We build single test rigs to order for university and company laboratories. One customer needs a two-actuator tilt platform with a central post, to rock a test platform under load.

1. Quantity: one a year. This is a middle-priced product, and all preparation is charged to this one customer.
2. The customer supplies the platform, its pivot, the pins for its lugs and the controller. The pivot screws into the post's top by M12 and tilts about one level axis; its height can follow your design. The platform's two lugs are 6 to 8 mm thick with 10 mm holes, 124 mm either side of the axis and level with it. You may place them along the axis.
3. Tilt at least 20 degrees each way, and go from end to end within 20 s.
4. Each actuator pushes and pulls 2,000 N. The post carries 4,000 N, down or up. Loads act on the line through the lugs, and the pivot keeps the platform from tipping about that line.
5. Movement lasts at most 90 s in any 20 minutes. The platform must stay put with the power off.
6. Supply is 24 V DC, 168 W for both actuators. The controller cuts a motor off at 4.2 A and must know each stroke to 0.1 mm. Each actuator must stop itself at both ends.
7. With its lugs unpinned, the platform must turn full circle by hand.
8. The bench has four M8 threads, evenly spaced on a 232 mm circle. Stay within 350 mm square, cables aside, and under 18 kg. The tilt axis may lie 500 mm above the bench at most. Fixings underneath must be reachable with the rig bolted down.
9. Use is indoors, dry, with some dust. A 50 N pull on a cable must not reach the electrical connections.
10. The customer will study the drives and later alter them, so we need drawings or catalogue data for every working part.

**Design reasoning**

**What the loads do**

1. Normally one rod pushes while the other pulls. That gives 2 × 2,000 N × 0.124 m = 496 N m on the platform and little load on the post. If one rod stops and the other runs on, both can push or both can pull, and the post sees 4,000 N up or down. It has to hold both ways.

2. At full tilt the rods lean 1.3 and 1.9 degrees, so together they push the platform sideways with 46 + 66 = 112 N. This acts 255 mm above the post's bearing. With 39 mm between bearing and lower bush, the bearing sees about 0.8 kN sideways and the bush 0.7 kN.

**Getting two motors past one post**

3. An 80 mm stroke gives asin(40/124) = 18.8 degrees, which is too little. I take 100 mm between the end switches, for 23.5 degrees each way. The pins of foot and fork are 220 to 320 mm apart.

4. The feet stand 121 mm from the tilt axis, so the rods stay between 0.6 degrees outward and 1.9 inward. The foot's inward stop is at 2.5 degrees.

5. Each motor lies square to its rod and, with its cover, reaches 135 mm from it. With the feet on the centre line, motors pointing inward would hit the post, and motors pointing outward would reach 256 mm from the centre. So the feet are offset 84 mm along the axis, in opposite directions, and the motors pass the post on either side. The platform's lugs go 168 mm apart along the axis.

6. A motor in line with the rod would add its 72 mm to the closed length and, on the same legs, lift the tilt axis from 446 to about 518 mm above the bench.

**A post that turns, yet holds down and up**

7. The post is 38 mm C45 in an open 34.925 × 76.2 mm ball bearing, so it turns freely by hand. The outer ring lies on four rest pins, 25.5 mm high, which take the downward load.

8. Four bent, welded corners carry M5 screws that centre the ring and set the post plumb. One milled block of 83 × 83 × 44 mm would start as 2.4 kg of steel.

9. Nothing holds the ring down, so lift takes another path. The post's tail passes a flanged bronze bush in the deck to a washer and an M16 lock nut. The thread relief, 13 mm across, sees 4,000/133 = 30 MPa.

10. The deck is 292 mm square and 8 mm thick. At 6.35 mm I estimate 251 MPa at the bush's hole under full lift, and 339 MPa with slack deck screws; two rods at 3,000 N would bring the hole's edge to yield. At 8 mm the worst case is 320 MPa, so it is S355 and not S235.

11. The tail ends 30 mm below the deck, so the deck cannot lie on the bench. Four 144.5 mm legs on a lower plate leave room for a hand and a spanner. They are welded to that plate, because screws from below it could not be reached with the rig bolted down.

**Making 2,000 N from a 50 W motor**

12. Complete actuators would be the simplest purchase, but they come without drawings of their insides. I buy the motors, worm wheels, bearings, switches and standard small parts, and draw the rest.

13. A Tr14×4 screw at 45% efficiency needs 2,000 × 0.004/(2π × 0.45) = 2.8 N m. Through a 30:1 worm at 60% that is 0.16 N m at the motor, which gives 50 W/262 rad/s = 0.19 N m. Speed is 2,500/30 × 4/60 = 5.56 mm/s.

14. The screw is C45. If the whole 320 mm were screw core, 9.5 mm thick, it would buckle at 8.1 kN. The bronze nut bears on about five turns when retracted: 2,000/(5 × 75) = 5.3 MPa.

15. A double-row angular-contact bearing, 3201, takes thrust both ways. In push, its outer ring bears on the rear mount's spigot and the force goes straight to the 10 mm foot pin. In pull, four M3 screws carry 500 N each, about 99 MPa; their tightening to 1 N m governs, with about 1/(0.2 × 0.003) = 1,670 N, or 330 MPa.

16. The push rod is stainless tube, 22 mm. Its weakest section, at the M20×1 threads, sees 2,000/66 = 30 MPa, and fully out 86 × 145/331 = 38 MPa more in bending. The fork has an 8.2 mm slot and 10.1 mm holes for the customer's lugs.

17. Fully out, the rod is guided over only 28 mm, while the fork's pin is 145 mm beyond the guide. Allowing 86 N sideways at the fork, the guide sees 86 × 173/28 = 530 N. The fork has about 0.8 mm of play each way.

**Stopping, holding and counting**

18. The screw's slope is 0.106 against a greased friction of about 0.124, so it holds by a small margin. A wrap spring on the wheel's hub adds drag in the direction in which a pushing load would run back.

19. Two switches in the tube's channel cut the motor 2 mm before the hard stops. Diodes let it run back.

20. A Hall sensor reads a magnet on the motor's shaft. Four counts a turn and 7.5 turns a millimetre give 0.033 mm a count.

21. One cord per actuator carries two motor cores and four sensor cores. A steel keeper holds its strain relief behind the housing's wall. Inside, the cores run beside the motor to a board with keyed plugs.

**Making one rig**

- Deck, lower plate, seat corners, foot cheeks, cord keepers: laser-cut; the corners are also bent.
- Legs: sawn from square bar, then drilled and tapped.
- Post, screws, nuts, rods, forks, bushes, guides, end washers and rest pins: turned, with grinding or milling where they need it.
- Rear mounts and consoles: milled from 6061. The console fixes worm, wheel, bearing and tube in one block.
- Outer tubes: cut from a profile maker's existing actuator section, because two lengths don't pay for a die.
- Gear housings, motor covers and tube caps: PA12, printed in powder, because moulds don't pay either.
- Neck seals: laser-cut silicone. Brake springs: wound wire. Boards: FR4.

**Assembly and service**

1. Weld corners and cheeks to the deck, ream the holes, then press in the rest pins and bush.
2. Weld the legs to the lower plate, with the deck as their jig, and screw the deck on. Lower the post with its bearing, set it plumb, and run the lock nut up until the end play is gone.
3. Press bearing and worm bush into the console, and screw the gear housing on.
4. Run each nut along its own screw, where it must turn freely. Build screw, wheel, brake, nut and rod as a column in the tube, and lower it through the neck into the console.
5. Fit the tube screws, wind the worm into mesh and bolt the motor on. Add end washer, rear mount, connector board and cover.
6. Pin the actuators to their feet, turn the forks square to the lugs and set them with thread locker.

Four cover screws give access to the connector board and the motor. The tube is held by retaining compound, so reaching the end switches, screw and nut means breaking that joint.

**Check against the brief**

- One a year, middle price: not costed; parts, work and all preparation must be priced before release.
- M12 pivot and lugs: met, with a thread 25 mm deep, 8.2 mm slots and 10.1 mm holes. The tilt axis lies only 5 mm above the post's top, so the pivot must straddle the post.
- Tilt: met, 23.5 degrees each way for the 20 asked.
- End to end: met; 20 degrees each way takes 85 mm, or 15.3 s, and the full 23.5 takes 99 mm, or 17.8 s, of the 20 s allowed.
- 2,000 N each way: to be tested. The efficiencies are assumed, and with the drag of brake, lugs and seal only about a tenth of the motor's torque is spare.
- 4,000 N on the post: to be tested. With new grease the 4.2 A cut-off allows about 3,000 N a rod. That and slack deck screws together give 339 × 1.5 × (6.35/8)² = 320 MPa in the deck. That estimate is only a tenth under the yield of S355, so the test must lift the post with 2 × 3,000 = 6,000 N.
- 90 s in 20 minutes: met; the motor's 10% duty allows 120 s.
- Holding without power: to be tested. If a shaken load creeps, each motor needs a power-off brake of at least 2,000 × 0.004/(2π × 30) = 0.042 N m, on a longer rear shaft and under a longer cover. The motors use up the 168 W, so the customer must first agree to the brakes' current on top.
- 24 V, 168 W: not shown while running: 2 × 24 V × 3.5 A = 168 W leaves nothing for the sensors' 1 W, and the cut-off lets 202 W through, so the current at 2,000 N must be measured; missed at the start, when a motor may draw 5.5 A for 0.2 s. Can the customer's supply and controller, which cuts off at 4.2 A, pass 2 × 5.5 A that long?
- Stroke known to 0.1 mm: to be tested. Grooves of 2.1 mm in screw and nut would leave 2 × 2.1 − 4 = 0.2 mm of play when the load reverses, so they are a matched pair of 2.02 mm, with 2 × 2.02 − 4 = 0.04 mm. With a count of 0.033 mm that makes 0.073 mm. Only 0.027 mm is left for the play of worm and thrust bearing, the screw's pitch error and the scatter of the lower switch that zeroes the count, so each stroke must be measured with the load reversing.
- Stopping at both ends: not shown. Switches trip 2 mm before the hard stops, but the circuit by which they cut and brake the motor isn't drawn; it must be, and the run-on measured at full speed.
- Turning by hand: met with the rods run in and the platform held level; the forks then end 252 mm above the deck, below the lugs at 289 mm.
- Bench holes: met, four of 9 mm on a 2 × 116 = 232 mm circle.
- 350 mm square: met in use, about 300 mm; missed when an unpinned actuator swings out to its stop, 121 + 333 × sin 20° = 235 mm from the centre instead of 175. The cheeks must stop it sooner, or the customer must allow it.
- Tilt axis: met, 446 mm of 500.
- Mass: not shown; about 17.3 kg as drawn leaves 0.7 kg for plate tolerances. The bearing's cover and any brakes add to that, so the finished rig must be weighed.
- Access underneath: met. The post's lock nut is reached between the legs, which are 144.5 mm high, and no screw heads lie under the lower plate.
- Indoor use: missed for dust at the post. Its bearing is open, and wiping doesn't reach the balls; it needs a cover, which isn't in the model yet.
- 50 N on a cable: to be tested.
- Drawings or data: missed for the diodes, the Hall sensors and the boards' tracks, which are not specified yet. They need a circuit diagram, part numbers and track drawings.

A load beside the line through the lugs tips the post. I estimate that its seat bears about 130 N m, and that is no rating.

**Still open**

- The model that follows has no diodes, Hall sensors, tracks, bearing cover or power-off brakes.
- The price, the circuit, the bearing's cover, the actuators' outward stop and the customer's answers hold up its release.
- The tests of rods, strokes, end stops, post, holding and cables come before any loaded use.

design.py (build123d, millimetres) builds the pieces and their assembly, and ends with product, the parts list, where each made piece names the folder of its shop programs. Its other words: bodies: what moves as one, the first standing still; joins: how the copies of a body hold; joints: a tree, each at 0 in the pose drawn; stops: copies that meet at the end of a range; couples: gears, screws, belts and cables; followers: pushed along until they touch; cables: drawn only; order: each copy with the way it comes from, and how far; show: about six seconds of the product at work; carries: the load of its use; yearly: how many are made in a year; spec: the ratings, loads, sizes and flows of such a product; drives: what moves each axis; tools: tool points with their payload. Part 1 of 3:

FILE: design.py
"""Two-actuator tilt mechanism: a post in a ball bearing and two pinned linear actuators on a steel deck."""
import math

from build123d import *


ON_BASE = (Align.CENTER, Align.CENTER, Align.MIN)
HANGING = (Align.CENTER, Align.CENTER, Align.MAX)
# Metric coarse threads: pitch, tap drill, clearance hole, countersink of ISO 10642
PITCH = {3: 0.5, 4: 0.7, 5: 0.8, 6: 1.0, 12: 1.75, 16: 2.0}
TAP_DRILL = {3: 2.5, 4: 3.3, 5: 4.2, 6: 5.0, 12: 10.2}
CLEARANCE = {3: 3.4, 4: 4.5, 5: 5.5, 6: 6.6, 8: 9.0}
COUNTERSINK = {3: 6.72, 5: 11.2}
DRILL_POINT = 118
LEAD_IN, SMALL_EDGE, THREAD_CHAMFER = 0.5, 0.3, 0.7
PRESS, SLIP = 0.04, 0.05
WELD_LEG = 4

# Stand
PLATE, DECK_T, PLATE_T, PLATE_CORNER_R = 292, 8, 4.76, 2
LEG, LEG_INSET = 19.05, 16  # leaves room for the weld on the plate's edge
LEG_LENGTH = 144.5
LEG_TOP_THREAD, LEG_TAP_DEPTH, LEG_DRILL_DEPTH = 6, 14, 18
BENCH_BOLT_INSET = 30
DECK_TOP = PLATE_T + LEG_LENGTH + DECK_T
DECK_TURN = -45
LEG_SPOTS = [(i * (PLATE / 2 - LEG_INSET), j * (PLATE / 2 - LEG_INSET)) for i in (-1, 1) for j in (-1, 1)]

# Bearing seat: four bent corners, each with a clamp screw through its heel
SEAT, SEAT_HEIGHT, SEAT_GAP, SEAT_T, SEAT_BEND_R = 83, 44, 24, 3.04, 3
SEAT_LEG = (SEAT - SEAT_GAP) / 2
SEAT_SCREW_Z, SEAT_SCREW_LENGTH = 28.5, 25
SEAT_TAB, SEAT_TAB_AT, TAB_DEPTH, TAB_PLAY, SEAT_SLOT = 8, 21, 4, 0.24, 4.5
SEAT_SLOT_AT = (SEAT_SLOT - TAB_PLAY) / 2
REST_D, REST_HEIGHT, REST_SPIGOT_D, REST_CIRCLE_R = 9, 25.5, 6, 37.5

# Post in an inch-series open ball bearing, RLS 11
BIG_BORE, BIG_D, BIG_WIDTH, BIG_CORNER_R = 34.925, 76.2, 17.46, 1.6
BIG_INNER_D, BIG_OUTER_BORE, BALL_D, BALL_CIRCLE_R, BALLS = 48, 65, 11, 28, 9
POST_D, POST_LENGTH, POST_CHAMFER = 38, 240, 1
POST_THREAD, POST_TAP_DEPTH, POST_DRILL_DEPTH, POST_MOUTH_D = 12, 25, 32, 12.6  # M12 for the platform's pivot
SHIM_BORE, SHIM_D, SHIM_T = 35, 45, 1  # DIN 988: carries the post's shoulder out past the bearing's corner radius
JOURNAL_LENGTH, CIRCLIP_GROOVE_D, CIRCLIP_GROOVE, CIRCLIP_T = 24, 33, 1.6, 1.5  # DIN 471 for a 35 mm shaft
POST_JOURNAL_D = BIG_BORE + 0.01  # k5
BIG_BEARING_Z = DECK_TOP + REST_HEIGHT
POST_Z = BIG_BEARING_Z + BIG_WIDTH + SHIM_T
# The post's tail runs in a bush in the deck, against tipping; a lock nut under its flange takes the rods' lift
POST_BUSH_BORE, POST_BUSH_D, POST_BUSH_LENGTH, POST_FLANGE_D, POST_FLANGE = 20, 25, 6, 50, 5
TAIL_PLAY = 0.1  # the bush takes up part of it when it is pressed in
TAIL_D, TAIL_REACH, TAIL_THREAD, TAIL_END, TAIL_RELIEF_D, TAIL_RELIEF = POST_BUSH_BORE - TAIL_PLAY, 52, 16, 82, 13, 4
TAIL_WASHER = (17, 30, 3)  # ISO 7089 M16
POST_FLANGE_Z = DECK_TOP - DECK_T - POST_FLANGE

# Actuator feet, in the deck's axes
FOOT_X, FOOT_Y, PIN_HEIGHT = -121, -84, 19
PIN_D, PIN_LENGTH, PIN_HEAD_D, PIN_HEAD, EYE_D, CHEEK_HOLE = 9.98, 26, 14, 2, 10.1, 10.03  # 10 mm clevis pin, a slip fit
PIN_GRIP, PIN_GROOVE_D, PIN_GROOVE, PIN_CLIP_D, PIN_CLIP_T = 22.8, 8, 1.05, 16, 1  # DIN 6799
CHEEK, CHEEK_GAP, CHEEK_CROWN, CHEEK_LAND, CHEEK_TAB = 32, 12.8, 10.2, 6, 8
CHEEK_FACE = CHEEK_GAP / 2 + PLATE_T
LEAN, LEAN_OUT = 2.5, -20  # outward limit
FORK_TURNS = (-45, 59)

# From here on, heights are measured up the rod from the foot pin; +x is the way of the motor.
# Stroke between the points where the end switches trip, the run from each of them to a hard stop, and the stroke as drawn
STROKE, OVERRUN, RUN_OUT = 100, 2, 38
# Rear mount
MOUNT_Z, MOUNT, MOUNT_CORNER, LUG_R, LUG_T, LUG_ROOT_R = 11, 37, 3, 10, 12, 5
MOUNT_SCREW_AT, MOUNT_WELL_D, MOUNT_WELL_Z, MOUNT_RELIEF_D, MOUNT_RELIEF = 14, 19, 13.4, 26, 1
MOUNT_SPIGOT_D, MOUNT_GAP = 31.95, 0.3  # the flange stays this far off the console, so that its screws, set to 1 N m, draw the spigot onto the bearing
MOUNT_SPOTS = [(i * MOUNT_SCREW_AT, j * MOUNT_SCREW_AT) for i in (-1, 1) for j in (-1, 1)]
# Worm gear: single start, right hand; it lies low in the housing, so that the nut can run down close to the wheel
MODULE, TEETH, PRESSURE_ANGLE, BACKLASH, WORM_PITCH_D = 1, 30, 20, 0.1, 9
HELIX = math.degrees(math.asin(MODULE / WORM_PITCH_D))
WORM_LEAD = math.pi * MODULE / math.cos(math.radians(HELIX))
WHEEL_PITCH_D = MODULE * TEETH / math.cos(math.radians(HELIX))
MOTOR_Y, MOTOR_Z = -19.6, 42
WHEEL_D, WHEEL_FACE, HUB_D, HUB_LENGTH, HUB_CHAMFER = 32.6, 7, 20, 5, 0.8
KEY, KEY_LENGTH, KEY_SEAT_DEPTH, KEYWAY_TO = 4, 10, 2.5, 7.8  # DIN 6885 A
# Thrust bearing 3201, double-row angular contact: 3000 N either way is 2.0 kN of its static rating of 5.6 kN
BEARING_BORE, BEARING_D, BEARING_WIDTH, BEARING_INNER_D, BEARING_SEAT_D = 12, 32, 15.9, 18.4, 31.99
END_WASHER_D, END_WASHER_T = 17, 3.5
SHOULDER_Z = MOTOR_Z + WHEEL_FACE / 2
WHEEL_Z = SHOULDER_Z - WHEEL_FACE - HUB_LENGTH
BEARING_Z = WHEEL_Z - BEARING_WIDTH
KEY_Z = (WHEEL_Z + SHOULDER_Z) / 2
# Wrap-spring brake
BRAKE_WIRE, BRAKE_TURNS, BRAKE_PITCH, BRAKE_BEND_R, BRAKE_TAIL, BRAKE_PRELOAD = 1, 1.5, 2.1, 2, 3, 36
BRAKE_R = (HUB_D + BRAKE_WIRE) / 2
BRAKE_BEND = math.degrees(math.acos(BRAKE_BEND_R / (BRAKE_R + BRAKE_BEND_R)))  # turns the tail straight outward
BRAKE_KNEE = (BRAKE_R + BRAKE_BEND_R) * math.sin(math.radians(BRAKE_BEND))
BRAKE_Z, BRAKE_SLOT, BRAKE_SLOT_TO = WHEEL_Z + (HUB_LENGTH - BRAKE_TURNS * BRAKE_PITCH) / 2, 1.5, 15.8  # its open coils fill the room between bearing and wheel
# Console
CONSOLE_HALF, CONSOLE_SIDE, CONSOLE_Z, CONSOLE_TOP, CONSOLE_CORNER = 19, -28, 16, 64, 3.5
MOUNT_TOP = CONSOLE_Z - MOUNT_GAP
JOINT_X, FLANGE_T, FLANGE_KNEE_R = 24, 6, 8
FLANGE_KNEE = (-14, CONSOLE_TOP)
FLANGE_OUTLINE = [(CONSOLE_HALF, CONSOLE_Z), (CONSOLE_HALF, CONSOLE_TOP), FLANGE_KNEE, (-27, 70), (-35, 68), (CONSOLE_SIDE, CONSOLE_Z)]
LAND_D, CHAMBER_Z, WORM_BORE_D, WORM_BORE_X = 25, 37.5, 12.5, -12
BUSH_D, BUSH_BORE, BUSH_LENGTH = 8, 5.03, 7  # the bore closes to 5 when pressed in
CONSOLE_TAP_DEPTH, CONSOLE_DRILL_DEPTH, MOTOR_TAP_DEPTH, MOTOR_DRILL_DEPTH = 8.5, 11, 7.6, 8.8
HOUSING_SPOTS = [(x, -23.5) for x in (-12, 12)]
# The tube stands 14 mm deep in a socket of the console, which keys it by its channel; retaining compound holds it, and the tips of two screws lock it, short of its bore
TUBE_Z, TUBE_SCREWS_Z, TUBE_SCREW_X, TUBE_SCREW_ROOM = 50, (53.5, 60), 20.7, 6
# Motor
MOTOR_D, MOTOR_LENGTH, MOTOR_PILOT_D, MOTOR_PILOT, MOTOR_SHAFT_D = 59, 72, 20, 2.5, 8
MOTOR_BOLT_R, MOTOR_BOLT_TURN, MOTOR_BOLT_LENGTH, MOTOR_BOSS, MOTOR_CAP, ARMATURE_D = 25, 25, 80, 1.5, 9, 41
MOTOR_BOLTS = [(-r * math.sin(math.radians(MOTOR_BOLT_TURN)), r * math.cos(math.radians(MOTOR_BOLT_TURN))) for r in (MOTOR_BOLT_R, -MOTOR_BOLT_R)]
MOTOR_TAIL, SHAFT_TAIL, MAGNET_D, MAGNET_T = 3, 1.5, 6, 2.5
WORM_LENGTH, WORM_TIP_D = 22, 4.96
VOLTS, MOTOR_AMPS = 24, 3.5
# Lead screw and nut: Tr14x4, right hand
SCREW_D, SCREW_LEAD, SCREW_ROOT_D, FLANK_ANGLE = 14, 4, 9.5, 15
SCREW_PITCH_D, NUT_BORE, NUT_ROOT_D = SCREW_D - SCREW_LEAD / 2, SCREW_D - SCREW_LEAD, SCREW_D + 0.5
SCREW_GROOVE, NUT_GROOVE = 2.02, 2.02  # a matched pair, with 0.04 mm of play
COLLAR_D, COLLAR, SCREW_RELIEF_D, SCREW_RELIEF, SCREW_RELIEF_R = 17, 3, 9.4, 7, 1.5
WHEEL_SEAT_D, WHEEL_SEAT, JOURNAL_D, SEAT_LENGTH = BEARING_BORE + 0.02, 11.5, BEARING_BORE - 0.01, 27.5  # the wheel is pressed on, the bearing slips on
TIP_THREAD, TIP_TAP_DEPTH, TIP_DRILL_DEPTH, TIP_MOUTH_D, CENTRE_ANGLE = 5, 15, 18, 5.6, 60
GUIDE_D, GUIDE_BORE, GUIDE_LENGTH = 18.7, 8, 7
TIP_D, TIP_LENGTH = GUIDE_BORE - SLIP, 4
NUT_LAND_R, NUT_LAND, NUT_SPIGOT, NUT_MOUTH, NUT_RECESS_D, NUT_RECESS = 13.4, 9.4, 14, 2.4, 17.6, 3.5
NUT_CORE_R, NUT_LUG_R, NUT_LUG, NUT_LUG_ROOT_R, LUG_TURNS = 11.8, 15, 5, 2.4, (-90, 30, 150)
CAM_RAMP, CAM_CREST = 2.2, 1.6
CAM_FROM = NUT_LAND + CAM_RAMP
CAM_TO = CAM_FROM + CAM_CREST
NUT_FLANGE = CAM_TO + CAM_RAMP
NUT_LOW = SHOULDER_Z + OVERRUN
NUT_Z, NUT_HIGHEST = NUT_LOW + RUN_OUT, NUT_LOW + STROKE + OVERRUN
SCREW_LENGTH = NUT_HIGHEST + NUT_FLANGE + NUT_SPIGOT - SHOULDER_Z
NUT_PHASE = (SHOULDER_Z + SCREW_LEAD / 2 - NUT_Z) % SCREW_LEAD  # height over the nut's underside at which its groove crosses +x
# Push rod and fork
ROD_D, ROD_TOP, ROD_CHAMFER = 22, 239, 0.6
ROD_BORE, ROD_THREAD, ROD_PITCH, ROD_TAP_DEPTH = 18.92, 20, 1, 17  # M20x1
ROD_Z = NUT_Z + NUT_FLANGE
ROD_LENGTH = ROD_TOP - ROD_Z
FORK_LENGTH, FORK_EYE_Z, FORK_SLOT, FORK_SLOT_Z, FORK_CROWN_R = 32, 19, 8.2, 4, 7
FORK_SPIGOT, THREAD_RELIEF_D, THREAD_RELIEF = 11, 18.4, 2
# Outer tube: a round guide with three grooves, and a channel for the switches
TUBE_R, CHANNEL, CHANNEL_REACH, CHANNEL_R, CHANNEL_COVE, TUBE_TOP = 16.5, 13, 32, 2, 2.5, 175.5
TUBE_BORE_R, GROOVE_R, GROOVE, CHANNEL_BORE, CHANNEL_FROM, CHANNEL_TO = 13.5, 15.2, 5.4, 10, 14.8, 30
RAIL, RAIL_HEIGHT, RAIL_PLAY = 1.2, 1.2, 0.2
# The profile holds 0.3 mm either way across, so its bore is bored out for the nut and its foot is milled for the socket: stock a side
TUBE_BORE_STOCK, TUBE_FOOT_STOCK, TUBE_FOOT = 0.3, 0.1, 15
TUBE_LENGTH, SOCKET_GROWN = TUBE_TOP - TUBE_Z, SLIP - TUBE_FOOT_STOCK
SOCKET_D = 2 * (TUBE_R + SOCKET_GROWN)
NECK_SCREW_Y, NECK_SCREW_Z, NECK_SEAT_X = -32.6, 97, 8.5
NECK_NUT_X, NECK_NUT_ROOM, TUBE_NOTCH, TUBE_NOTCH_DEPTH = -8.1, 5.8, 3.175, 1
NECK_SEAL, NECK_SEAL_T, NECK_GLAND, NECK_RECESS = 1.8, 2, 1.45, 2.8  # in the neck's mouth, squeezed by a fifth
# Cap and rod guide. Fully out, the rod is guided over 28 mm, from the nut's land to the top of this guide.
CAP_Z, CAP_TOP, CAP_WALL, CAP_PLAY = 164, 177, 1.7, 0.15
ROD_GUIDE_BORE, ROD_GUIDE_SEAT_D, ROD_GUIDE_LENGTH = 22.1, 27.5, 10
ROD_GUIDE_D, ROD_GUIDE_Z = ROD_GUIDE_SEAT_D + PRESS, TUBE_TOP - ROD_GUIDE_LENGTH
SEAL_CORD, SEAL_GROOVE_D, SEAL_GROOVE, SEAL_Z = 1.5, 24.5, 2, 168.2
# Gear housing and motor cover
WALL, PLAY = 2.5, 0.3
BOX_Z, BOX_TOP, BOX_CORNER = 12, 67, 5
BOX_HALF, BOX_SIDE = CONSOLE_HALF + PLAY + WALL, CONSOLE_SIDE - PLAY - WALL
NECK_R, NECK_WIDTH, NECK_REACH, NECK_Z, NECK_TOP, NECK_PLAY = 19.5, 21, 38, 55, 107, 0.2
BARREL, BARREL_Z, BARREL_SIDE_R, BARREL_CORNER_R, BARREL_X, COVER_END, COVER_END_R = 74, 46, 65, 6, 11, 135, 4
NOSE, NOSE_SIDE_R = (57, 60), 50
RIB, RIB_HEIGHT, SIDE_RIBS_X, REAR_RIBS_Y = 2.5, 1, (-13, 3), (-14, 6)
LIP, LIP_T, LIP_PLAY, LIP_TO_Y, LOW_LIP_TO_Y = 3, 1.4, 0.2, -8, -29
EAR_Y, EAR_R, EAR_X, EAR_SEAT_X, LOW_EAR_Z, HIGH_EAR_Z, HIGH_EAR, HIGH_EAR_END = 23, 4, 11, 29, 16.5, 58.5, 17, 34
EAR_SPOTS = [(EAR_Y, LOW_EAR_Z), (EAR_Y, HIGH_EAR_Z)]
SLEEVE_SPOTS = [(MOTOR_Y - 24.5, BARREL_Z + s * 28.5) for s in (-1, 1)]
SLEEVE_R, SLEEVE_SEAT_X, BOSS_R, BOSS_LENGTH = 4.6, 18, 3.6, 13
TAPPING_D, TAPPING_LENGTH, TAPPING_PILOT, TAPPING_CLEARANCE, TAPPING_HEAD_ROOM = 2.9, 16, 2.3, 3.2, 6.2
DIMPLE, DIMPLE_DEPTH, DIMPLE_Z, NEAR_DIMPLE_X, FAR_DIMPLE_X = 7, 1.2, (15, 44), 19, 121
# Cord
CORD_D, CORD_Y, CORD_Z = 5, -40.5, 46
RELIEF_D, RELIEF_STRAIGHT, RELIEF_BEND_R, RELIEF_ANGLE, RELIEF_RIBS = 10, 9, 22, 48, 6
COIL_R, COIL_PITCH = 9.5, 7.5
# The strain relief's oblong shank is tight in its hole, and a steel keeper lies in its groove behind the wall
SHANK, SHANK_SQUEEZE, SHANK_NECK, SHANK_END, RELIEF_FLANGE = (8, 13), 0.2, 7.5, 12, 1.5
KEEPER_X, KEEPER_T, KEEPER_HALF, KEEPER_BACK, KEEPER_HOLE = 6.5, 1.52, 14, 2.5, 2.5
KEEPER_SPOTS, KEEPER_PILOT = [(0, -10.5), (0, 10.5)], 1.7
WIRE_D, SIGNAL_D, BEND_RATIO = 1.6, 2, 3.1  # a core of 0.5 mm2, four twisted cores of 0.14 mm2, and their bends in diameters
LEAD_WAY_X, LEAD_WAY_Z, LEAD_WAY_WALL = -4, 30.5, 2  # passage of the switch leads beside the console
# Boards, switches and sockets
BOARD_T, BOARD, BOARD_CORNER_R, BOARD_HOLE, BOARD_POST_AT, BOARD_POST = 1.6, 46, 5, 3.2, 17, 6
BOARD_POSTS = [(i * BOARD_POST_AT, j * BOARD_POST_AT) for i in (-1, 1) for j in (-1, 1)]
SOCKETS = {"cord": ((-12, 6), 2), "motor": ((12, 0), 2), "switches": ((-12, -6), 3)}  # place and poles
SOCKET_PITCH, SOCKET_HOLE, SOCKET_PIN, SOCKET_BASE, SOCKET_HEIGHT = 3.96, 1.7, 1.2, 3.2, 16.5  # JST VH
SIGNAL_AT, SIGNAL_POLES, SIGNAL_PITCH, SIGNAL_HOLE, SIGNAL_HEIGHT = (0, 15.5), 4, 2, 0.75, 8  # JST PH
STRIP_WIDTH, STRIP_Y, STRIP_PLAY = 9.6, -27.5, 0.1
STRIP_Z, STRIP_LENGTH = TUBE_Z + STRIP_PLAY, TUBE_LENGTH - 2 * STRIP_PLAY
SWITCH, SWITCH_PINS, SWITCH_HOLE = (19.8, 6.4, 10.2), (-8.05, 0.75, 8.05), 1.35
PLUNGER_AT, PLUNGER_D, PLUNGER_TIP_R, PLUNGER_TRAVEL, PLUNGER_TRIP = -2.7, 2.4, 1, 2.2, 0.7
PLUNGER_PRESS = NUT_LUG_R + STRIP_Y + BOARD_T + SWITCH[2] + PLUNGER_TRAVEL
CAM_ANGLE = math.atan((NUT_LUG_R - NUT_LAND_R) / CAM_RAMP)
# A switch trips on the lug's ramp, while its plunger is still this far from the crest
TRIP_LEAD = (PLUNGER_PRESS - PLUNGER_TRIP) / math.tan(CAM_ANGLE) + PLUNGER_TIP_R * math.tan(CAM_ANGLE / 2) + PLUNGER_D / 2 - PLUNGER_TIP_R
SWITCH_SPOTS = [(NUT_LOW + CAM_FROM - TRIP_LEAD - PLUNGER_AT - STRIP_Z, 0), (NUT_LOW + STROKE + CAM_TO + TRIP_LEAD + PLUNGER_AT - STRIP_Z, 180)]
LANE, LEAD_HOLE = 2.6, 1.15
LEAD_PAD_D, LEAD_PAD_Y = 1.8, 2.25  # the bare joints keep clear of the tube's rails wherever the board lies in its grooves
LEAD_PADS = {"MOTOR": (52, -LEAD_PAD_Y), "RETURN": (44, 0), "SUPPLY": (48, LEAD_PAD_Y)}


# ---------------------------------------------------------------- sketches that several pieces share

def half_section(*points):
    """The outline (radius, height) of a turned piece."""
    with BuildSketch(Plane.XZ) as sketch:
        Polygon(*points, align=None)
    return sketch.sketch


def sleeve_section(bore, outside, length, edge=LEAD_IN):
    """A plain sleeve with a lead-in on all four edges."""
    with BuildSketch(Plane.XZ) as sketch:
        with Locations(((bore + outside) / 4, length / 2)):
            Rectangle((outside - bore) / 2, length)
        chamfer(sketch.vertices(), edge)
    return sketch.sketch


def tapped_hole(d, tapped, drilled):
    """The room of a blind tapped hole whose mouth is at the origin."""
    core = TAP_DRILL[d] / 2
    point = core / math.tan(math.radians(DRILL_POINT / 2))
    with BuildPart() as hole:
        revolve(half_section((0, 0), (d / 2, 0), (d / 2, -tapped), (core, -tapped), (core, -drilled), (0, -drilled - point)), Axis.Z)
    return hole.part


def thread_groove(root_d, open_d, pitch_d, width, flank, lead):
    """One right-hand turn of a thread's groove, starting on +x; width is taken on the pitch diameter."""
    half = [width / 2 + side * abs(d - pitch_d) / 2 * math.tan(math.radians(flank)) for side, d in ((-1, root_d), (1, open_d))]
    with BuildPart() as turn:
        with BuildLine() as path:
            Helix(lead, lead, pitch_d / 2)
        outline = half_section((root_d / 2, -half[0]), (open_d / 2, -half[1]), (open_d / 2, half[1]), (root_d / 2, half[0]))
        sweep(outline, path.line, is_frenet=True)
    return turn.part


def keyhole(z, radius, width, reach, corner, cove=1):
    """The outline of tube, neck and cap at height z: a circle with a channel toward -y."""
    with BuildSketch(Plane.XY.offset(z)) as sketch:
        Circle(radius)
        with Locations((0, -reach / 2)):
            RectangleRounded(width, reach, corner)
        fillet([v for v in sketch.vertices() if abs(math.hypot(v.X, v.Y) - radius) < 0.01 and v.Y < -1], cove)
    return sketch.sketch


def tube_outline(z, grown=0):
    return keyhole(z, TUBE_R + grown, CHANNEL + 2 * grown, CHANNEL_REACH + grown, CHANNEL_R + grown, CHANNEL_COVE - grown)


def barrel(x, inset=0, size=(BARREL, BARREL), side_r=BARREL_SIDE_R):
    """The section of the motor cover at x: flat above and below, bulged at the sides."""
    r, high = side_r - inset, size[1] / 2 - inset
    flat = size[0] / 2 - side_r + math.sqrt(r * r - high * high)
    with BuildSketch(Plane(origin=(x, MOTOR_Y, BARREL_Z), x_dir=(0, 1, 0), z_dir=(1, 0, 0))) as sketch:
        with BuildLine():
            for s in (1, -1):
                RadiusArc((s * flat, s * high), (s * flat, -s * high), r)
                Line((s * flat, -s * high), (-s * flat, -s * high))
        make_face()
        fillet(sketch.vertices(), BARREL_CORNER_R - inset)
    return sketch.sketch


def box_plan(z, half, side, corner):
    """The plan of console and gear box, with their two rear corners cut off."""
    with BuildSketch(Plane.XY.offset(z)) as sketch:
        Polygon((JOINT_X, side), (JOINT_X, half), (-half, half), (-half, side), align=None)
        chamfer(sketch.vertices().group_by(Axis.X)[0], corner)
    return sketch.sketch


def mount_plan(z, play=0):
    with BuildSketch(Plane.XY.offset(z)) as sketch:
        Rectangle(MOUNT + 2 * play, MOUNT + 2 * play)
        chamfer(sketch.vertices(), MOUNT_CORNER)
    return sketch.sketch


def block(x, y, z):
    """A block between the given limits."""
    return Solid.make_box(x[1] - x[0], y[1] - y[0], z[1] - z[0], Plane(origin=(x[0], y[0], z[0])))


def along_x(y, z, d, x0, x1):
    """A cylinder that lies along x."""
    return Solid.make_cylinder(d / 2, x1 - x0, Plane(origin=(x0, y, z), x_dir=(0, 1, 0), z_dir=(1, 0, 0)))


def oblong(x0, x1, width, height, y=0, z=0):
    """A bar along x, with rounded corners."""
    with BuildPart() as bar:
        with BuildSketch(Plane.YZ.offset(x0)):
            with Locations((y, z)):
                RectangleRounded(width, height, 1)
        extrude(amount=x1 - x0)
    return bar.part


# ---------------------------------------------------------------- stand, seat and post

CORNER_PLACES = [Rot(0, 0, 45 + 90 * k) * Pos(-SEAT / 2, -SEAT / 2) for k in range(4)]
REST_SPOTS = [(REST_CIRCLE_R, 0), (0, REST_CIRCLE_R), (-REST_CIRCLE_R, 0), (0, -REST_CIRCLE_R)]
FOOT_PLACES = [Rot(0, 0, turn) * Pos(FOOT_X, FOOT_Y) for turn in (0, 180)]
BENCH_SPOTS = [(i * (PLATE / 2 - BENCH_BOLT_INSET), j * (PLATE / 2 - BENCH_BOLT_INSET)) for i, j in ((1, 0), (0, 1), (-1, 0), (0, -1))]
# Slots for the tabs of corners and cheeks: place, length, width
DECK_SLOTS = [(corner * tab, SEAT_TAB + TAB_PLAY, SEAT_SLOT) for corner in CORNER_PLACES for tab in (Pos(SEAT_TAB_AT, SEAT_SLOT_AT), Pos(SEAT_SLOT_AT, SEAT_TAB_AT) * Rot(0, 0, 90))]
DECK_SLOTS += [(foot * Pos(0, side * (CHEEK_GAP + PLATE_T) / 2), CHEEK_TAB + TAB_PLAY, PLATE_T + TAB_PLAY) for foot in FOOT_PLACES for side in (-1, 1)]


def make_deck():
    with BuildPart() as deck:
        with BuildSketch():
            RectangleRounded(PLATE, PLATE, PLATE_CORNER_R)
            for place, length, width in DECK_SLOTS:
                with Locations(place):
                    Rectangle(length, width, mode=Mode.SUBTRACT)
        extrude(amount=DECK_T)
        with Locations(*LEG_SPOTS):
            Hole(CLEARANCE[LEG_TOP_THREAD] / 2)
        with Locations(*REST_SPOTS):
            Hole(REST_SPIGOT_D / 2)
        Hole(POST_BUSH_D / 2)
    return deck.part


def make_lower_plate():
    with BuildPart() as plate:
        with BuildSketch():
            RectangleRounded(PLATE, PLATE, PLATE_CORNER_R)
        extrude(amount=PLATE_T)
        with Locations(*BENCH_SPOTS):  # for M8 bench bolts
            Hole(CLEARANCE[8] / 2)
    return plate.part


def make_leg():
    with BuildPart() as leg:
        Box(LEG, LEG, LEG_LENGTH, align=ON_BASE)
        add(Pos(0, 0, LEG_LENGTH) * tapped_hole(LEG_TOP_THREAD, LEG_TAP_DEPTH, LEG_DRILL_DEPTH), mode=Mode.SUBTRACT)
    return leg.part


def make_seat_corner():
    with BuildPart() as corner:
        with BuildSketch() as plan:
            Polygon((0, 0), (SEAT_LEG, 0), (SEAT_LEG, SEAT_T), (SEAT_T, SEAT_T), (SEAT_T, SEAT_LEG), (0, SEAT_LEG), align=None)
            fillet(plan.vertices().sort_by_distance((SEAT_T, SEAT_T))[0], SEAT_BEND_R)
            fillet(plan.vertices().sort_by_distance((0, 0))[0], SEAT_BEND_R + SEAT_T)
        extrude(amount=SEAT_HEIGHT)
        for x, y, turn in ((SEAT_TAB_AT, SEAT_T / 2, 0), (SEAT_T / 2, SEAT_TAB_AT, 90)):
            with Locations(Pos(x, y) * Rot(0, 0, turn)):
                Box(SEAT_TAB, SEAT_T, TAB_DEPTH, align=HANGING)
        with Locations(Plane(origin=(0, 0, SEAT_SCREW_Z), z_dir=(-1, -1, 0))):
            Hole(5 / 2, SEAT_LEG)  # M5
    return corner.part


def make_rest_pin():
    """Carries the outer ring of the post's bearing."""
    r, spigot = REST_D / 2, (REST_SPIGOT_D + PRESS) / 2
    with BuildPart() as pin:
        revolve(half_section((0, -TAB_DEPTH), (spigot - LEAD_IN, -TAB_DEPTH), (spigot, LEAD_IN - TAB_DEPTH), (spigot, 0), (r, 0),
                             (r, REST_HEIGHT - LEAD_IN), (r - LEAD_IN, REST_HEIGHT), (0, REST_HEIGHT)), Axis.Z)
    return pin.part


def stop_height(x, lean):
    """Height over the deck of the rear mount's underside, x beside the pin, at that lean."""
    return PIN_HEIGHT + (MOUNT_Z - x * math.sin(math.radians(lean))) / math.cos(math.radians(lean))


def make_foot_cheek():
    """Two lands on its top edge end the actuator's swing."""
    edge, land, tab = CHEEK / 2, CHEEK / 2 - CHEEK_LAND, CHEEK_TAB / 2
    with BuildPart() as cheek:
        with BuildSketch():
            Polygon((-edge, 0), (-tab, 0), (-tab, -TAB_DEPTH), (tab, -TAB_DEPTH), (tab, 0), (edge, 0),
                    (edge, stop_height(edge, LEAN)), (land, stop_height(land, LEAN)), (0, PIN_HEIGHT + CHEEK_CROWN),
                    (-land, stop_height(-land, LEAN_OUT)), (-edge, stop_height(-edge, LEAN_OUT)), align=None)
        extrude(amount=PLATE_T)
        with Locations((0, PIN_HEIGHT, PLATE_T)):
            CounterSinkHole(CHEEK_HOLE / 2, CHEEK_HOLE / 2 + LEAD_IN, counter_sink_angle=90)
    return cheek.part


def bead_section(plane):
    """A fillet weld that lies against the wall x = 0 and on the floor y = 0 of that plane."""
    with BuildSketch(plane) as sketch:
        with BuildLine():
            Polyline((0, WELD_LEG), (0, 0), (WELD_LEG, 0))
            RadiusArc((WELD_LEG, 0), (0, WELD_LEG), -1.25 * WELD_LEG)
        make_face()
    return sketch.sketch


def weld_bead(path):
    """The bead on the right of that path, rounded where it starts and stops."""
    start, stop = (bead_section(Plane(origin=path @ t, x_dir=(path % t).cross(Vector(0, 0, 1)), z_dir=-(path % t))) for t in (0, 1))
    with BuildPart() as bead:
        sweep(start, path)
        revolve(start, Axis(path @ 0, (0, 0, -1)), 90)
        revolve(stop, Axis(path @ 1, (0, 0, 1)), 90)
    return bead.part


def make_seat_weld():
    end, heel = SEAT_LEG - WELD_LEG, SEAT_BEND_R + SEAT_T
    with BuildLine() as path:
        FilletPolyline((0, end), (0, 0), (end, 0), radius=heel)
    return weld_bead(path.wire())


def make_cheek_weld():
    return weld_bead(Edge.make_line((WELD_LEG - CHEEK / 2, 0, 0), (CHEEK / 2 - WELD_LEG, 0, 0)))


def make_leg_weld():
    return weld_bead(Edge.make_line((WELD_LEG - LEG / 2, 0, 0), (LEG / 2 - WELD_LEG, 0, 0)))


def make_post():
    r, journal, tail, thread, neck, c = POST_D / 2, POST_JOURNAL_D / 2, TAIL_D / 2, TAIL_THREAD / 2, TAIL_RELIEF_D / 2, POST_CHAMFER
    relief = -TAIL_REACH - TAIL_RELIEF
    with BuildPart() as post:
        revolve(half_section((0, -TAIL_END), (neck, -TAIL_END), (thread, thread - neck - TAIL_END), (thread, relief), (neck, relief), (neck, -TAIL_REACH),
                             (tail - LEAD_IN, -TAIL_REACH), (tail, LEAD_IN - TAIL_REACH), (tail, -JOURNAL_LENGTH), (journal - c, -JOURNAL_LENGTH), (journal, c - JOURNAL_LENGTH),
                             (journal, 0), (r, 0), (r, POST_LENGTH - c), (r - c, POST_LENGTH), (0, POST_LENGTH)), Axis.Z)
        with BuildSketch(Plane.XY.offset(-SHIM_T - BIG_WIDTH)):
            Circle(r)
            Circle(CIRCLIP_GROOVE_D / 2, mode=Mode.SUBTRACT)
        extrude(amount=-CIRCLIP_GROOVE, mode=Mode.SUBTRACT)
        with Locations((0, 0, POST_LENGTH)):
            add(tapped_hole(POST_THREAD, POST_TAP_DEPTH, POST_DRILL_DEPTH), mode=Mode.SUBTRACT)
            Cone(0, POST_MOUTH_D / 2, POST_MOUTH_D / 2, align=HANGING, mode=Mode.SUBTRACT)
    return post.part


def make_post_bush():
    """Pressed into the deck from below, so that the post's lift draws its flange against the plate."""
    bore, seat, flange, top, c = POST_BUSH_BORE / 2, (POST_BUSH_D + PRESS) / 2, POST_FLANGE_D / 2, POST_FLANGE + POST_BUSH_LENGTH, LEAD_IN
    with BuildPart() as bush:
        revolve(half_section((bore, 0), (flange - c, 0), (flange, c), (flange, POST_FLANGE), (seat, POST_FLANGE), (seat, top - c), (seat - c, top),
                             (bore + c, top), (bore, top - c)), Axis.Z)
    return bush.part


# ---------------------------------------------------------------- actuator: the load path

def make_rear_mount():
    """Its spigot clamps the thrust bearing in the console, so the rod's force goes straight to the pin."""
    with BuildPart() as mount:
        with BuildSketch(Plane.XZ) as lug:
            Circle(LUG_R)
            Rectangle(2 * LUG_R, MOUNT_Z, align=(Align.CENTER, Align.MIN))
            with Locations((0, MOUNT_Z)):
                Rectangle(MOUNT, 1, align=(Align.CENTER, Align.MIN))
            fillet([v for v in lug.vertices() if abs(v.Y - MOUNT_Z) < 0.01 and abs(v.X) < LUG_R + 0.01], LUG_ROOT_R)
        extrude(amount=LUG_T / 2, both=True)
        with Locations(Plane.XZ.offset(LUG_T / 2)):
            CounterSinkHole(EYE_D / 2, EYE_D / 2 + LEAD_IN, counter_sink_angle=90)
        extrude(mount_plan(MOUNT_Z), amount=MOUNT_TOP - MOUNT_Z)
        with Locations((0, 0, MOUNT_TOP)):
            Cylinder(MOUNT_SPIGOT_D / 2, BEARING_Z - MOUNT_TOP, align=ON_BASE)
        chamfer(mount.edges().group_by(Axis.Z)[-1], SMALL_EDGE)
        with Locations((0, 0, BEARING_Z)):
            CounterBoreHole(MOUNT_WELL_D / 2, MOUNT_RELIEF_D / 2, MOUNT_RELIEF, BEARING_Z - MOUNT_WELL_Z)
        with Locations(*[Pos(x, y, MOUNT_Z) * Rot(180, 0, 0) for x, y in MOUNT_SPOTS]):
            CounterSinkHole(CLEARANCE[3] / 2, COUNTERSINK[3] / 2, MOUNT_TOP - MOUNT_Z, 90)
    return mount.part


def flange_outline():
    """The motor flange, as y and z."""
    with BuildSketch() as sketch:
        Polygon(*FLANGE_OUTLINE, align=None)
        fillet(sketch.vertices().sort_by_distance(FLANGE_KNEE)[0], FLANGE_KNEE_R)
    return sketch.sketch


def make_console():
    """Holds worm, wheel, thrust bearing and tube at their distances, and carries the motor on its flange."""
    seat, land, socket, c = BEARING_SEAT_D / 2, LAND_D / 2, SOCKET_D / 2, LEAD_IN
    with BuildPart() as console:
        extrude(box_plan(CONSOLE_Z, CONSOLE_HALF, CONSOLE_SIDE, CONSOLE_CORNER), amount=CONSOLE_TOP - CONSOLE_Z)
        extrude(Plane.YZ.offset(JOINT_X) * flange_outline(), amount=FLANGE_T, dir=(-1, 0, 0))
        # bearing seat, land, and one bore for wheel and tube, each mouth with a lead-in
        revolve(half_section((0, CONSOLE_Z), (seat + c, CONSOLE_Z), (seat, CONSOLE_Z + c), (seat, WHEEL_Z), (land, WHEEL_Z), (land, CHAMBER_Z), (socket, CHAMBER_Z),
                             (socket, CONSOLE_TOP - c), (socket + c, CONSOLE_TOP), (0, CONSOLE_TOP)), Axis.Z, mode=Mode.SUBTRACT)
        extrude(tube_outline(TUBE_Z, SOCKET_GROWN), amount=CONSOLE_TOP - TUBE_Z, mode=Mode.SUBTRACT)
        add(block((0, BRAKE_SLOT_TO), (-BRAKE_SLOT / 2, BRAKE_SLOT / 2), (WHEEL_Z, CHAMBER_Z)), mode=Mode.SUBTRACT)
        for d, x in ((BUSH_D, -CONSOLE_HALF), (WORM_BORE_D, WORM_BORE_X), (MOTOR_PILOT_D, JOINT_X - MOTOR_PILOT - LEAD_IN)):
            add(along_x(MOTOR_Y, MOTOR_Z, d, x, JOINT_X), mode=Mode.SUBTRACT)
        with Locations(*[Plane.YZ.offset(JOINT_X) * Pos(0, z) for z in TUBE_SCREWS_Z]):
            CounterBoreHole(3 / 2, TUBE_SCREW_ROOM / 2, JOINT_X - TUBE_SCREW_X, JOINT_X - TUBE_BORE_R)  # M3
        with Locations(*[MOTOR * Pos(a, b) for a, b in MOTOR_BOLTS]):
            add(tapped_hole(4, MOTOR_TAP_DEPTH, MOTOR_DRILL_DEPTH), mode=Mode.SUBTRACT)
        with Locations(*[Pos(x, y, CONSOLE_Z) * Rot(180, 0, 0) for x, y in MOUNT_SPOTS + HOUSING_SPOTS]):
            add(tapped_hole(3, CONSOLE_TAP_DEPTH, CONSOLE_DRILL_DEPTH), mode=Mode.SUBTRACT)
    return console.part


def make_worm_bush():
    with BuildPart() as bush:
        revolve(sleeve_section(BUSH_BORE, BUSH_D + PRESS, BUSH_LENGTH, SMALL_EDGE), Axis.Z)
    return bush.part


def make_brake_spring():
    """Wound smaller than the hub, its tail in the console's slot. It slips while the rod runs out, and drags while it runs in: 0.13 N m greased, 0.36 at a friction of 0.2."""
    start = 90 - BRAKE_BEND
    with BuildPart() as quarter:
        with BuildLine() as path:
            Helix(BRAKE_PITCH, BRAKE_PITCH / 4, BRAKE_R)
        with BuildSketch(Plane.XZ):
            with Locations((BRAKE_R, 0)):
                Circle(BRAKE_WIRE / 2)
        sweep(path=path.line, is_frenet=True)
    with BuildPart() as spring:
        with BuildLine() as tail:
            Line((BRAKE_KNEE + BRAKE_TAIL, 0), (BRAKE_KNEE, 0))
            RadiusArc((BRAKE_KNEE, 0), Vector(BRAKE_R, 0).rotate(Axis.Z, start), BRAKE_BEND_R)
        with BuildSketch(Plane(origin=(BRAKE_KNEE + BRAKE_TAIL, 0, 0), z_dir=(-1, 0, 0))):
            Circle(BRAKE_WIRE / 2)
        sweep(path=tail.wire())
        with Locations(*[Pos(0, 0, k * BRAKE_PITCH / 4) * Rot(0, 0, start + 90 * k) for k in range(round(4 * BRAKE_TURNS))]):
            add(quarter.part)
    return spring.part


def make_end_washer():
    """Clamps the thrust bearing's inner ring and the wheel against the screw's collar."""
    with BuildPart() as washer:
        Cylinder(END_WASHER_D / 2, END_WASHER_T, align=ON_BASE)
        chamfer(washer.edges().group_by(Axis.Z)[-1], SMALL_EDGE)
        with Locations((0, 0, END_WASHER_T)):
            CounterSinkHole(CLEARANCE[TIP_THREAD] / 2, COUNTERSINK[TIP_THREAD] / 2, counter_sink_angle=90)
    return washer.part


def make_lead_screw():
    """The origin is the collar's face that bears on the worm wheel."""
    journal, seat, root, crest, tip, c = JOURNAL_D / 2, WHEEL_SEAT_D / 2, SCREW_RELIEF_D / 2, SCREW_D / 2, TIP_D / 2, LEAD_IN
    start, top = COLLAR + SCREW_RELIEF, SCREW_LENGTH + TIP_LENGTH
    groove = thread_groove(SCREW_ROOT_D, SCREW_D + 1, SCREW_PITCH_D, SCREW_GROOVE, FLANK_ANGLE, SCREW_LEAD)
    with BuildSketch(Plane.XZ) as shank:
        Polygon((0, -SEAT_LENGTH), (journal - c, -SEAT_LENGTH), (journal, c - SEAT_LENGTH), (journal, -WHEEL_SEAT), (seat, -WHEEL_SEAT), (seat, 0), (COLLAR_D / 2, 0), (COLLAR_D / 2, COLLAR),
                (root, COLLAR), (root, start), (crest, start), (crest, SCREW_LENGTH), (0, SCREW_LENGTH), align=None)
        fillet([v for v in shank.vertices() if abs(v.X - root) < 0.01], SCREW_RELIEF_R)
    with BuildPart() as screw:
        revolve(shank.sketch, Axis.Z)
        for turn in range(start // SCREW_LEAD, math.ceil(SCREW_LENGTH / SCREW_LEAD) + 1):
            add(Pos(0, 0, turn * SCREW_LEAD) * groove, mode=Mode.SUBTRACT)
        revolve(half_section((0, SCREW_LENGTH), (tip, SCREW_LENGTH), (tip, top - SMALL_EDGE), (tip - SMALL_EDGE, top), (0, top)), Axis.Z)
        with Locations(Pos(0, 0, top), Pos(0, 0, -SEAT_LENGTH) * Rot(180, 0, 0)):
            add(tapped_hole(TIP_THREAD, TIP_TAP_DEPTH, TIP_DRILL_DEPTH), mode=Mode.SUBTRACT)
            Cone(0, TIP_MOUTH_D / 2, TIP_MOUTH_D / 2 / math.tan(math.radians(CENTRE_ANGLE / 2)), align=HANGING, mode=Mode.SUBTRACT)
        with BuildSketch(Plane.YZ.offset(BEARING_BORE / 2 - KEY_SEAT_DEPTH)):
            with Locations((0, KEY_Z - SHOULDER_Z)):
                SlotOverall(KEY_LENGTH, KEY, rotation=90)
        extrude(amount=KEY, mode=Mode.SUBTRACT)
    return screw.part


def nut_outline():
    """The nut above its land, seen from above: a round core with three lugs."""
    with BuildSketch() as sketch:
        Circle(NUT_CORE_R)
        for turn in LUG_TURNS:
            Rectangle(NUT_LUG_R + 1, NUT_LUG, rotation=turn, align=(Align.MIN, Align.CENTER))
        roots = [Vector(math.sqrt(NUT_CORE_R ** 2 - NUT_LUG ** 2 / 4), side * NUT_LUG / 2).rotate(Axis.Z, turn) for turn in LUG_TURNS for side in (-1, 1)]
        fillet([sketch.vertices().sort_by_distance(root)[0] for root in roots], NUT_LUG_ROOT_R)
    return sketch.sketch


def make_drive_nut():
    """Its round land carries the rod's side loads in the tube's bore. The lugs only stop it turning, and one presses the end switches."""
    top, bore, recess, thread, neck = NUT_FLANGE + NUT_SPIGOT, NUT_BORE / 2, NUT_RECESS_D / 2, ROD_THREAD / 2, THREAD_RELIEF_D / 2
    groove = thread_groove(NUT_ROOT_D, NUT_BORE - 1, SCREW_PITCH_D, NUT_GROOVE, FLANK_ANGLE, SCREW_LEAD)
    with BuildPart() as nut:
        revolve(half_section((recess, 0), (NUT_LAND_R - LEAD_IN, 0), (NUT_LAND_R, LEAD_IN), (NUT_LAND_R, NUT_LAND), (NUT_LUG_R, CAM_FROM), (NUT_LUG_R, CAM_TO), (NUT_LAND_R, NUT_FLANGE),
                             (neck, NUT_FLANGE), (neck, NUT_FLANGE + THREAD_RELIEF), (thread, NUT_FLANGE + THREAD_RELIEF), (thread, top - THREAD_CHAMFER), (thread - THREAD_CHAMFER, top),
                             (bore + NUT_MOUTH, top), (bore, top - NUT_MOUTH), (bore, NUT_RECESS + NUT_MOUTH), (bore + NUT_MOUTH, NUT_RECESS), (recess, NUT_RECESS)), Axis.Z)
        with BuildSketch(Plane.XY.offset(NUT_LAND)):
            Circle(2 * NUT_LUG_R)
            add(nut_outline(), mode=Mode.SUBTRACT)
        extrude(amount=top, mode=Mode.SUBTRACT)
        for turn in range(-1, math.ceil(top / SCREW_LEAD) + 1):
            add(Pos(0, 0, NUT_PHASE + turn * SCREW_LEAD) * groove, mode=Mode.SUBTRACT)
    return nut.part


def make_screw_guide():
    """Runs in the rod's bore, steadies the screw's tip and is the nut's upper stop."""
    with BuildPart() as guide:
        revolve(sleeve_section(GUIDE_BORE, GUIDE_D, GUIDE_LENGTH, SMALL_EDGE), Axis.Z)
        with Locations((0, 0, GUIDE_LENGTH)):
            CounterSinkHole(GUIDE_BORE / 2, COUNTERSINK[TIP_THREAD] / 2, counter_sink_angle=90)
    return guide.part


def make_push_rod():
    with BuildPart() as rod:
        Cylinder(ROD_D / 2, ROD_LENGTH, align=ON_BASE)
        chamfer(rod.edges().group_by(Axis.Z)[-1], ROD_CHAMFER)
        Hole(ROD_BORE / 2)
        with Locations((0, 0, 0), (0, 0, ROD_LENGTH - ROD_TAP_DEPTH)):
            Cylinder(ROD_THREAD / 2, ROD_TAP_DEPTH, align=ON_BASE, mode=Mode.SUBTRACT)
    return rod.part


def make_fork():
    """Takes a 6 to 8 mm lug on a 10 mm pin; the pin lies along y."""
    r, thread, neck = ROD_D / 2, ROD_THREAD / 2, THREAD_RELIEF_D / 2
    with BuildPart() as fork:
        revolve(half_section((0, -FORK_SPIGOT), (thread - THREAD_CHAMFER, -FORK_SPIGOT), (thread, THREAD_CHAMFER - FORK_SPIGOT), (thread, -THREAD_RELIEF), (neck, -THREAD_RELIEF), (neck, 0),
                             (r - ROD_CHAMFER, 0), (r, ROD_CHAMFER), (r, FORK_LENGTH), (0, FORK_LENGTH)), Axis.Z)
        fillet(fork.edges().group_by(Axis.Z)[-1], FORK_CROWN_R)
        with Locations((0, 0, FORK_SLOT_Z)):
            Box(2 * ROD_D, FORK_SLOT, FORK_LENGTH, align=ON_BASE, mode=Mode.SUBTRACT)
        with Locations(Plane.XZ * Pos(0, FORK_EYE_Z)):
            Hole(EYE_D / 2)
    return fork.part


# ---------------------------------------------------------------- actuator: tube and shells

def tube_section(bore_r=TUBE_BORE_R):
    with BuildSketch() as section:
        add(tube_outline(0))
        Circle(bore_r, mode=Mode.SUBTRACT)
        with BuildSketch(mode=Mode.SUBTRACT):
            for turn in LUG_TURNS:
                Rectangle(TUBE_R, GROOVE, rotation=turn, align=(Align.MIN, Align.CENTER))
            Circle(GROOVE_R, mode=Mode.INTERSECT)
        with Locations((0, -(CHANNEL_FROM + CHANNEL_TO) / 2)):
            RectangleRounded(CHANNEL_BORE, CHANNEL_TO - CHANNEL_FROM, 0.5, mode=Mode.SUBTRACT)
        with Locations((0, -GROOVE_R)):
            Rectangle(GROOVE, 2, mode=Mode.SUBTRACT)
        # rails in front of and behind the switch board
        with Locations((0, STRIP_Y + BOARD_T / 2)):
            with GridLocations(CHANNEL_BORE, BOARD_T + 2 * RAIL_PLAY + RAIL, 2, 2):
                RectangleRounded(2 * RAIL_HEIGHT, RAIL, 0.4)
    return section.sketch


def make_outer_tube():
    """Cut from the extruded profile that such actuators are made of; its die is the profile maker's. Bore and foot are machined about one axis."""
    bore, seat, floor, c = TUBE_BORE_R, ROD_GUIDE_SEAT_D / 2, TUBE_LENGTH - ROD_GUIDE_LENGTH, SMALL_EDGE
    with BuildPart() as tube:
        extrude(tube_section(), amount=TUBE_LENGTH)
        with BuildSketch():
            Circle(2 * CHANNEL_REACH)
            add(tube_outline(0, -TUBE_FOOT_STOCK), mode=Mode.SUBTRACT)
        extrude(amount=TUBE_FOOT, mode=Mode.SUBTRACT)
        chamfer(tube.faces().sort_by(Axis.Z)[0].outer_wire().edges(), LEAD_IN)
        Cone(bore + LEAD_IN, 0, bore + LEAD_IN, align=ON_BASE, mode=Mode.SUBTRACT)
        revolve(half_section((0, floor), (seat, floor), (seat, TUBE_LENGTH - c), (seat + c, TUBE_LENGTH), (0, TUBE_LENGTH)), Axis.Z, mode=Mode.SUBTRACT)
        for z in TUBE_SCREWS_Z:  # for the tips of the tube screws
            add(along_x(0, z - TUBE_Z, CLEARANCE[3], 0, TUBE_R + 1), mode=Mode.SUBTRACT)
        with Locations((0, -CHANNEL_REACH, NECK_SCREW_Z - TUBE_Z)):  # the neck screw lies in this notch
            Box(2 * CHANNEL, 2 * TUBE_NOTCH_DEPTH, TUBE_NOTCH, mode=Mode.SUBTRACT)
    return tube.part


def make_rod_guide():
    """Pressed into the tube's mouth. The O-ring lies low, so that the land that carries the rod is at the very top."""
    with BuildPart() as guide:
        revolve(sleeve_section(ROD_GUIDE_BORE, ROD_GUIDE_D, ROD_GUIDE_LENGTH, SMALL_EDGE), Axis.Z)
        with Locations((0, 0, SEAL_Z - ROD_GUIDE_Z)):
            Cylinder(SEAL_GROOVE_D / 2, SEAL_GROOVE, mode=Mode.SUBTRACT)
    return guide.part


def make_neck_seal():
    """Cut a little under the tube's outline, so that it grips the tube and lies in the coves without being bent."""
    with BuildPart() as seal:
        with BuildSketch():
            add(tube_outline(0, NECK_SEAL))
            add(tube_outline(0, -PRESS), mode=Mode.SUBTRACT)
        extrude(amount=NECK_SEAL_T)
    return seal.part

def make_cord_keeper():
    """A fork that slides into the strain relief's groove; the origin is on the cord."""
    half = SHANK[0] / 2
    with BuildPart() as keeper:
        with BuildSketch():
            with Locations((-half, 0)):
                RectangleRounded(SHANK[0] + KEEPER_BACK, 2 * KEEPER_HALF, 2, align=(Align.MIN, Align.CENTER))
                RectangleRounded(2 * SHANK[0], SHANK_NECK, 1, mode=Mode.SUBTRACT)
            chamfer([v for v in vertices().group_by(Axis.X)[0] if abs(v.Y) < SHANK_NECK], LEAD_IN)
        extrude(amount=KEEPER_T)
        with Locations(*KEEPER_SPOTS):
            Hole(KEEPER_HOLE / 2)
    return keeper.part


def make_tube_cap():
    with BuildPart() as cap:
        extrude(tube_outline(0, CAP_WALL), amount=CAP_TOP - CAP_Z)
        fillet(cap.edges().group_by(Axis.Z)[-1], 0.8)
        extrude(tube_outline(0, CAP_PLAY), amount=TUBE_TOP - CAP_Z, mode=Mode.SUBTRACT)
        Hole(ROD_D / 2 + PLAY)
    return cap.part


def dimple(x, side):
    """The room of a shallow recess in that side of the barrel."""
    with BuildPart() as recess:
        add(block((x - DIMPLE / 2, x + DIMPLE / 2), sorted((MOTOR_Y, MOTOR_Y + side * BARREL)), DIMPLE_Z))
        extrude(barrel(x - DIMPLE, DIMPLE_DEPTH), amount=2 * DIMPLE, mode=Mode.SUBTRACT)
    return recess.part


def make_gear_housing():
    """The console slides in from the motor's side, the rear mount from below and the tube from above."""
    inner, inner_side, channel = CONSOLE_HALF + PLAY, CONSOLE_SIDE - PLAY, CHANNEL / 2 + NECK_PLAY
    with BuildPart() as room:
        loft([barrel(WALL, WALL, NOSE, NOSE_SIDE_R), barrel(BARREL_X + 1, WALL)], ruled=True)
        extrude(barrel(BARREL_X + 1, WALL), amount=JOINT_X)
        add(block((0, JOINT_X - LIP - PLAY), (inner_side, inner), (0, CONSOLE_Z)), mode=Mode.SUBTRACT)
        add(oblong(0, KEEPER_X, SHANK[0] + 2 * KEEPER_BACK, 2 * KEEPER_HALF, CORD_Y, CORD_Z), mode=Mode.SUBTRACT)
        extrude(keyhole(BOX_TOP + 5, NECK_R, NECK_WIDTH, NECK_REACH, 4), amount=NECK_TOP, mode=Mode.SUBTRACT)
        for y, z in SLEEVE_SPOTS:
            add(along_x(y, z, 2 * SLEEVE_R, 0, JOINT_X - LIP - PLAY), mode=Mode.SUBTRACT)
            add(along_x(y, z, 2 * BOSS_R, 0, JOINT_X), mode=Mode.SUBTRACT)
    with BuildPart() as housing:
        extrude(box_plan(BOX_Z, BOX_HALF, BOX_SIDE, BOX_CORNER), amount=BOX_TOP - BOX_Z)
        fillet([e for e in housing.edges().filter_by(Axis.Z) if e.center().X < 0], 3)
        fillet([e for e in housing.edges().group_by(Axis.Z)[-1] if e.center().X < JOINT_X - 1], 1)
        for x in SIDE_RIBS_X:
            add(block((x - RIB / 2, x + RIB / 2), (inner, BOX_HALF + RIB_HEIGHT), (BOX_Z, BOX_TOP - 2)))
        for y in REAR_RIBS_Y:
            add(block((-BOX_HALF - RIB_HEIGHT, -inner), (y - RIB / 2, y + RIB / 2), (BOX_Z, BOX_TOP - 2)))
        extrude(keyhole(NECK_Z, NECK_R, NECK_WIDTH, NECK_REACH, 4), amount=NECK_TOP - NECK_Z)
        fillet(housing.edges().group_by(Axis.Z)[-1], 0.6)
        loft([barrel(0, 0, NOSE, NOSE_SIDE_R), barrel(BARREL_X)], ruled=True)
        extrude(barrel(BARREL_X), amount=JOINT_X - BARREL_X)
        add(along_x(*EAR_SPOTS[0], 2 * EAR_R, EAR_X, JOINT_X))
        extrude(high_ear(EAR_X), amount=JOINT_X - EAR_X)
        add(block((-channel - LEAD_WAY_WALL, WALL), (-CHANNEL_REACH - NECK_PLAY - LEAD_WAY_WALL, inner_side), (LEAD_WAY_Z - LEAD_WAY_WALL, NECK_Z + 1)))
        add(room.part, mode=Mode.SUBTRACT)
        add(dimple(NEAR_DIMPLE_X, -1), mode=Mode.SUBTRACT)
        add(block((LEAD_WAY_X, WALL + 1), (BOX_SIDE, CONSOLE_SIDE), (LEAD_WAY_Z, TUBE_Z)), mode=Mode.SUBTRACT)
        extrude(box_plan(CONSOLE_Z, inner, inner_side, CONSOLE_CORNER), amount=CONSOLE_TOP + PLAY - CONSOLE_Z, mode=Mode.SUBTRACT)
        extrude(tube_outline(TUBE_Z - PLAY, NECK_PLAY), amount=NECK_TOP, mode=Mode.SUBTRACT)
        extrude(tube_outline(NECK_TOP, NECK_GLAND), amount=-NECK_RECESS, mode=Mode.SUBTRACT)
        chamfer(housing.faces().sort_by(Axis.Z)[-1].inner_wires()[0].edges(), SMALL_EDGE)
        extrude(mount_plan(0, NECK_PLAY), amount=CONSOLE_Z, mode=Mode.SUBTRACT)
        with Locations(*[Pos(x, y) * Rot(180, 0, 0) for x, y in HOUSING_SPOTS]):
            CounterBoreHole(CLEARANCE[3] / 2, TAPPING_HEAD_ROOM / 2, BOX_Z, CONSOLE_Z)
        add(oblong(-1, KEEPER_X + 1, *[size - SHANK_SQUEEZE for size in SHANK], CORD_Y, CORD_Z), mode=Mode.SUBTRACT)
        for y, z in KEEPER_SPOTS:
            add(along_x(CORD_Y + y, CORD_Z + z, KEEPER_PILOT, 1, KEEPER_X), mode=Mode.SUBTRACT)
        for y, z in SLEEVE_SPOTS:
            add(along_x(y, z, TAPPING_CLEARANCE, 0, JOINT_X), mode=Mode.SUBTRACT)
            add(along_x(y, z, TAPPING_HEAD_ROOM, -1, SLEEVE_SEAT_X), mode=Mode.SUBTRACT)
        for y, z in EAR_SPOTS:
            add(along_x(y, z, TAPPING_PILOT, EAR_X + 1, JOINT_X), mode=Mode.SUBTRACT)
        add(along_x(NECK_SCREW_Y, NECK_SCREW_Z, CLEARANCE[3], -NECK_WIDTH, NECK_WIDTH), mode=Mode.SUBTRACT)
        add(along_x(NECK_SCREW_Y, NECK_SCREW_Z, TAPPING_HEAD_ROOM, NECK_SEAT_X, NECK_WIDTH), mode=Mode.SUBTRACT)
        with BuildSketch(Plane.YZ.offset(NECK_NUT_X)):
            with Locations((NECK_SCREW_Y, NECK_SCREW_Z)):
                RegularPolygon(NECK_NUT_ROOM / 2, 6, major_radius=False, rotation=30)
        extrude(amount=-NECK_WIDTH / 2, mode=Mode.SUBTRACT)
    return housing.part


def high_ear(x):
    with BuildSketch(Plane.YZ.offset(x)) as sketch:
        with Locations((EAR_Y + EAR_R, HIGH_EAR_Z - 1)):
            RectangleRounded(4 * EAR_R, HIGH_EAR, 2, align=(Align.MAX, Align.CENTER))
    return sketch.sketch
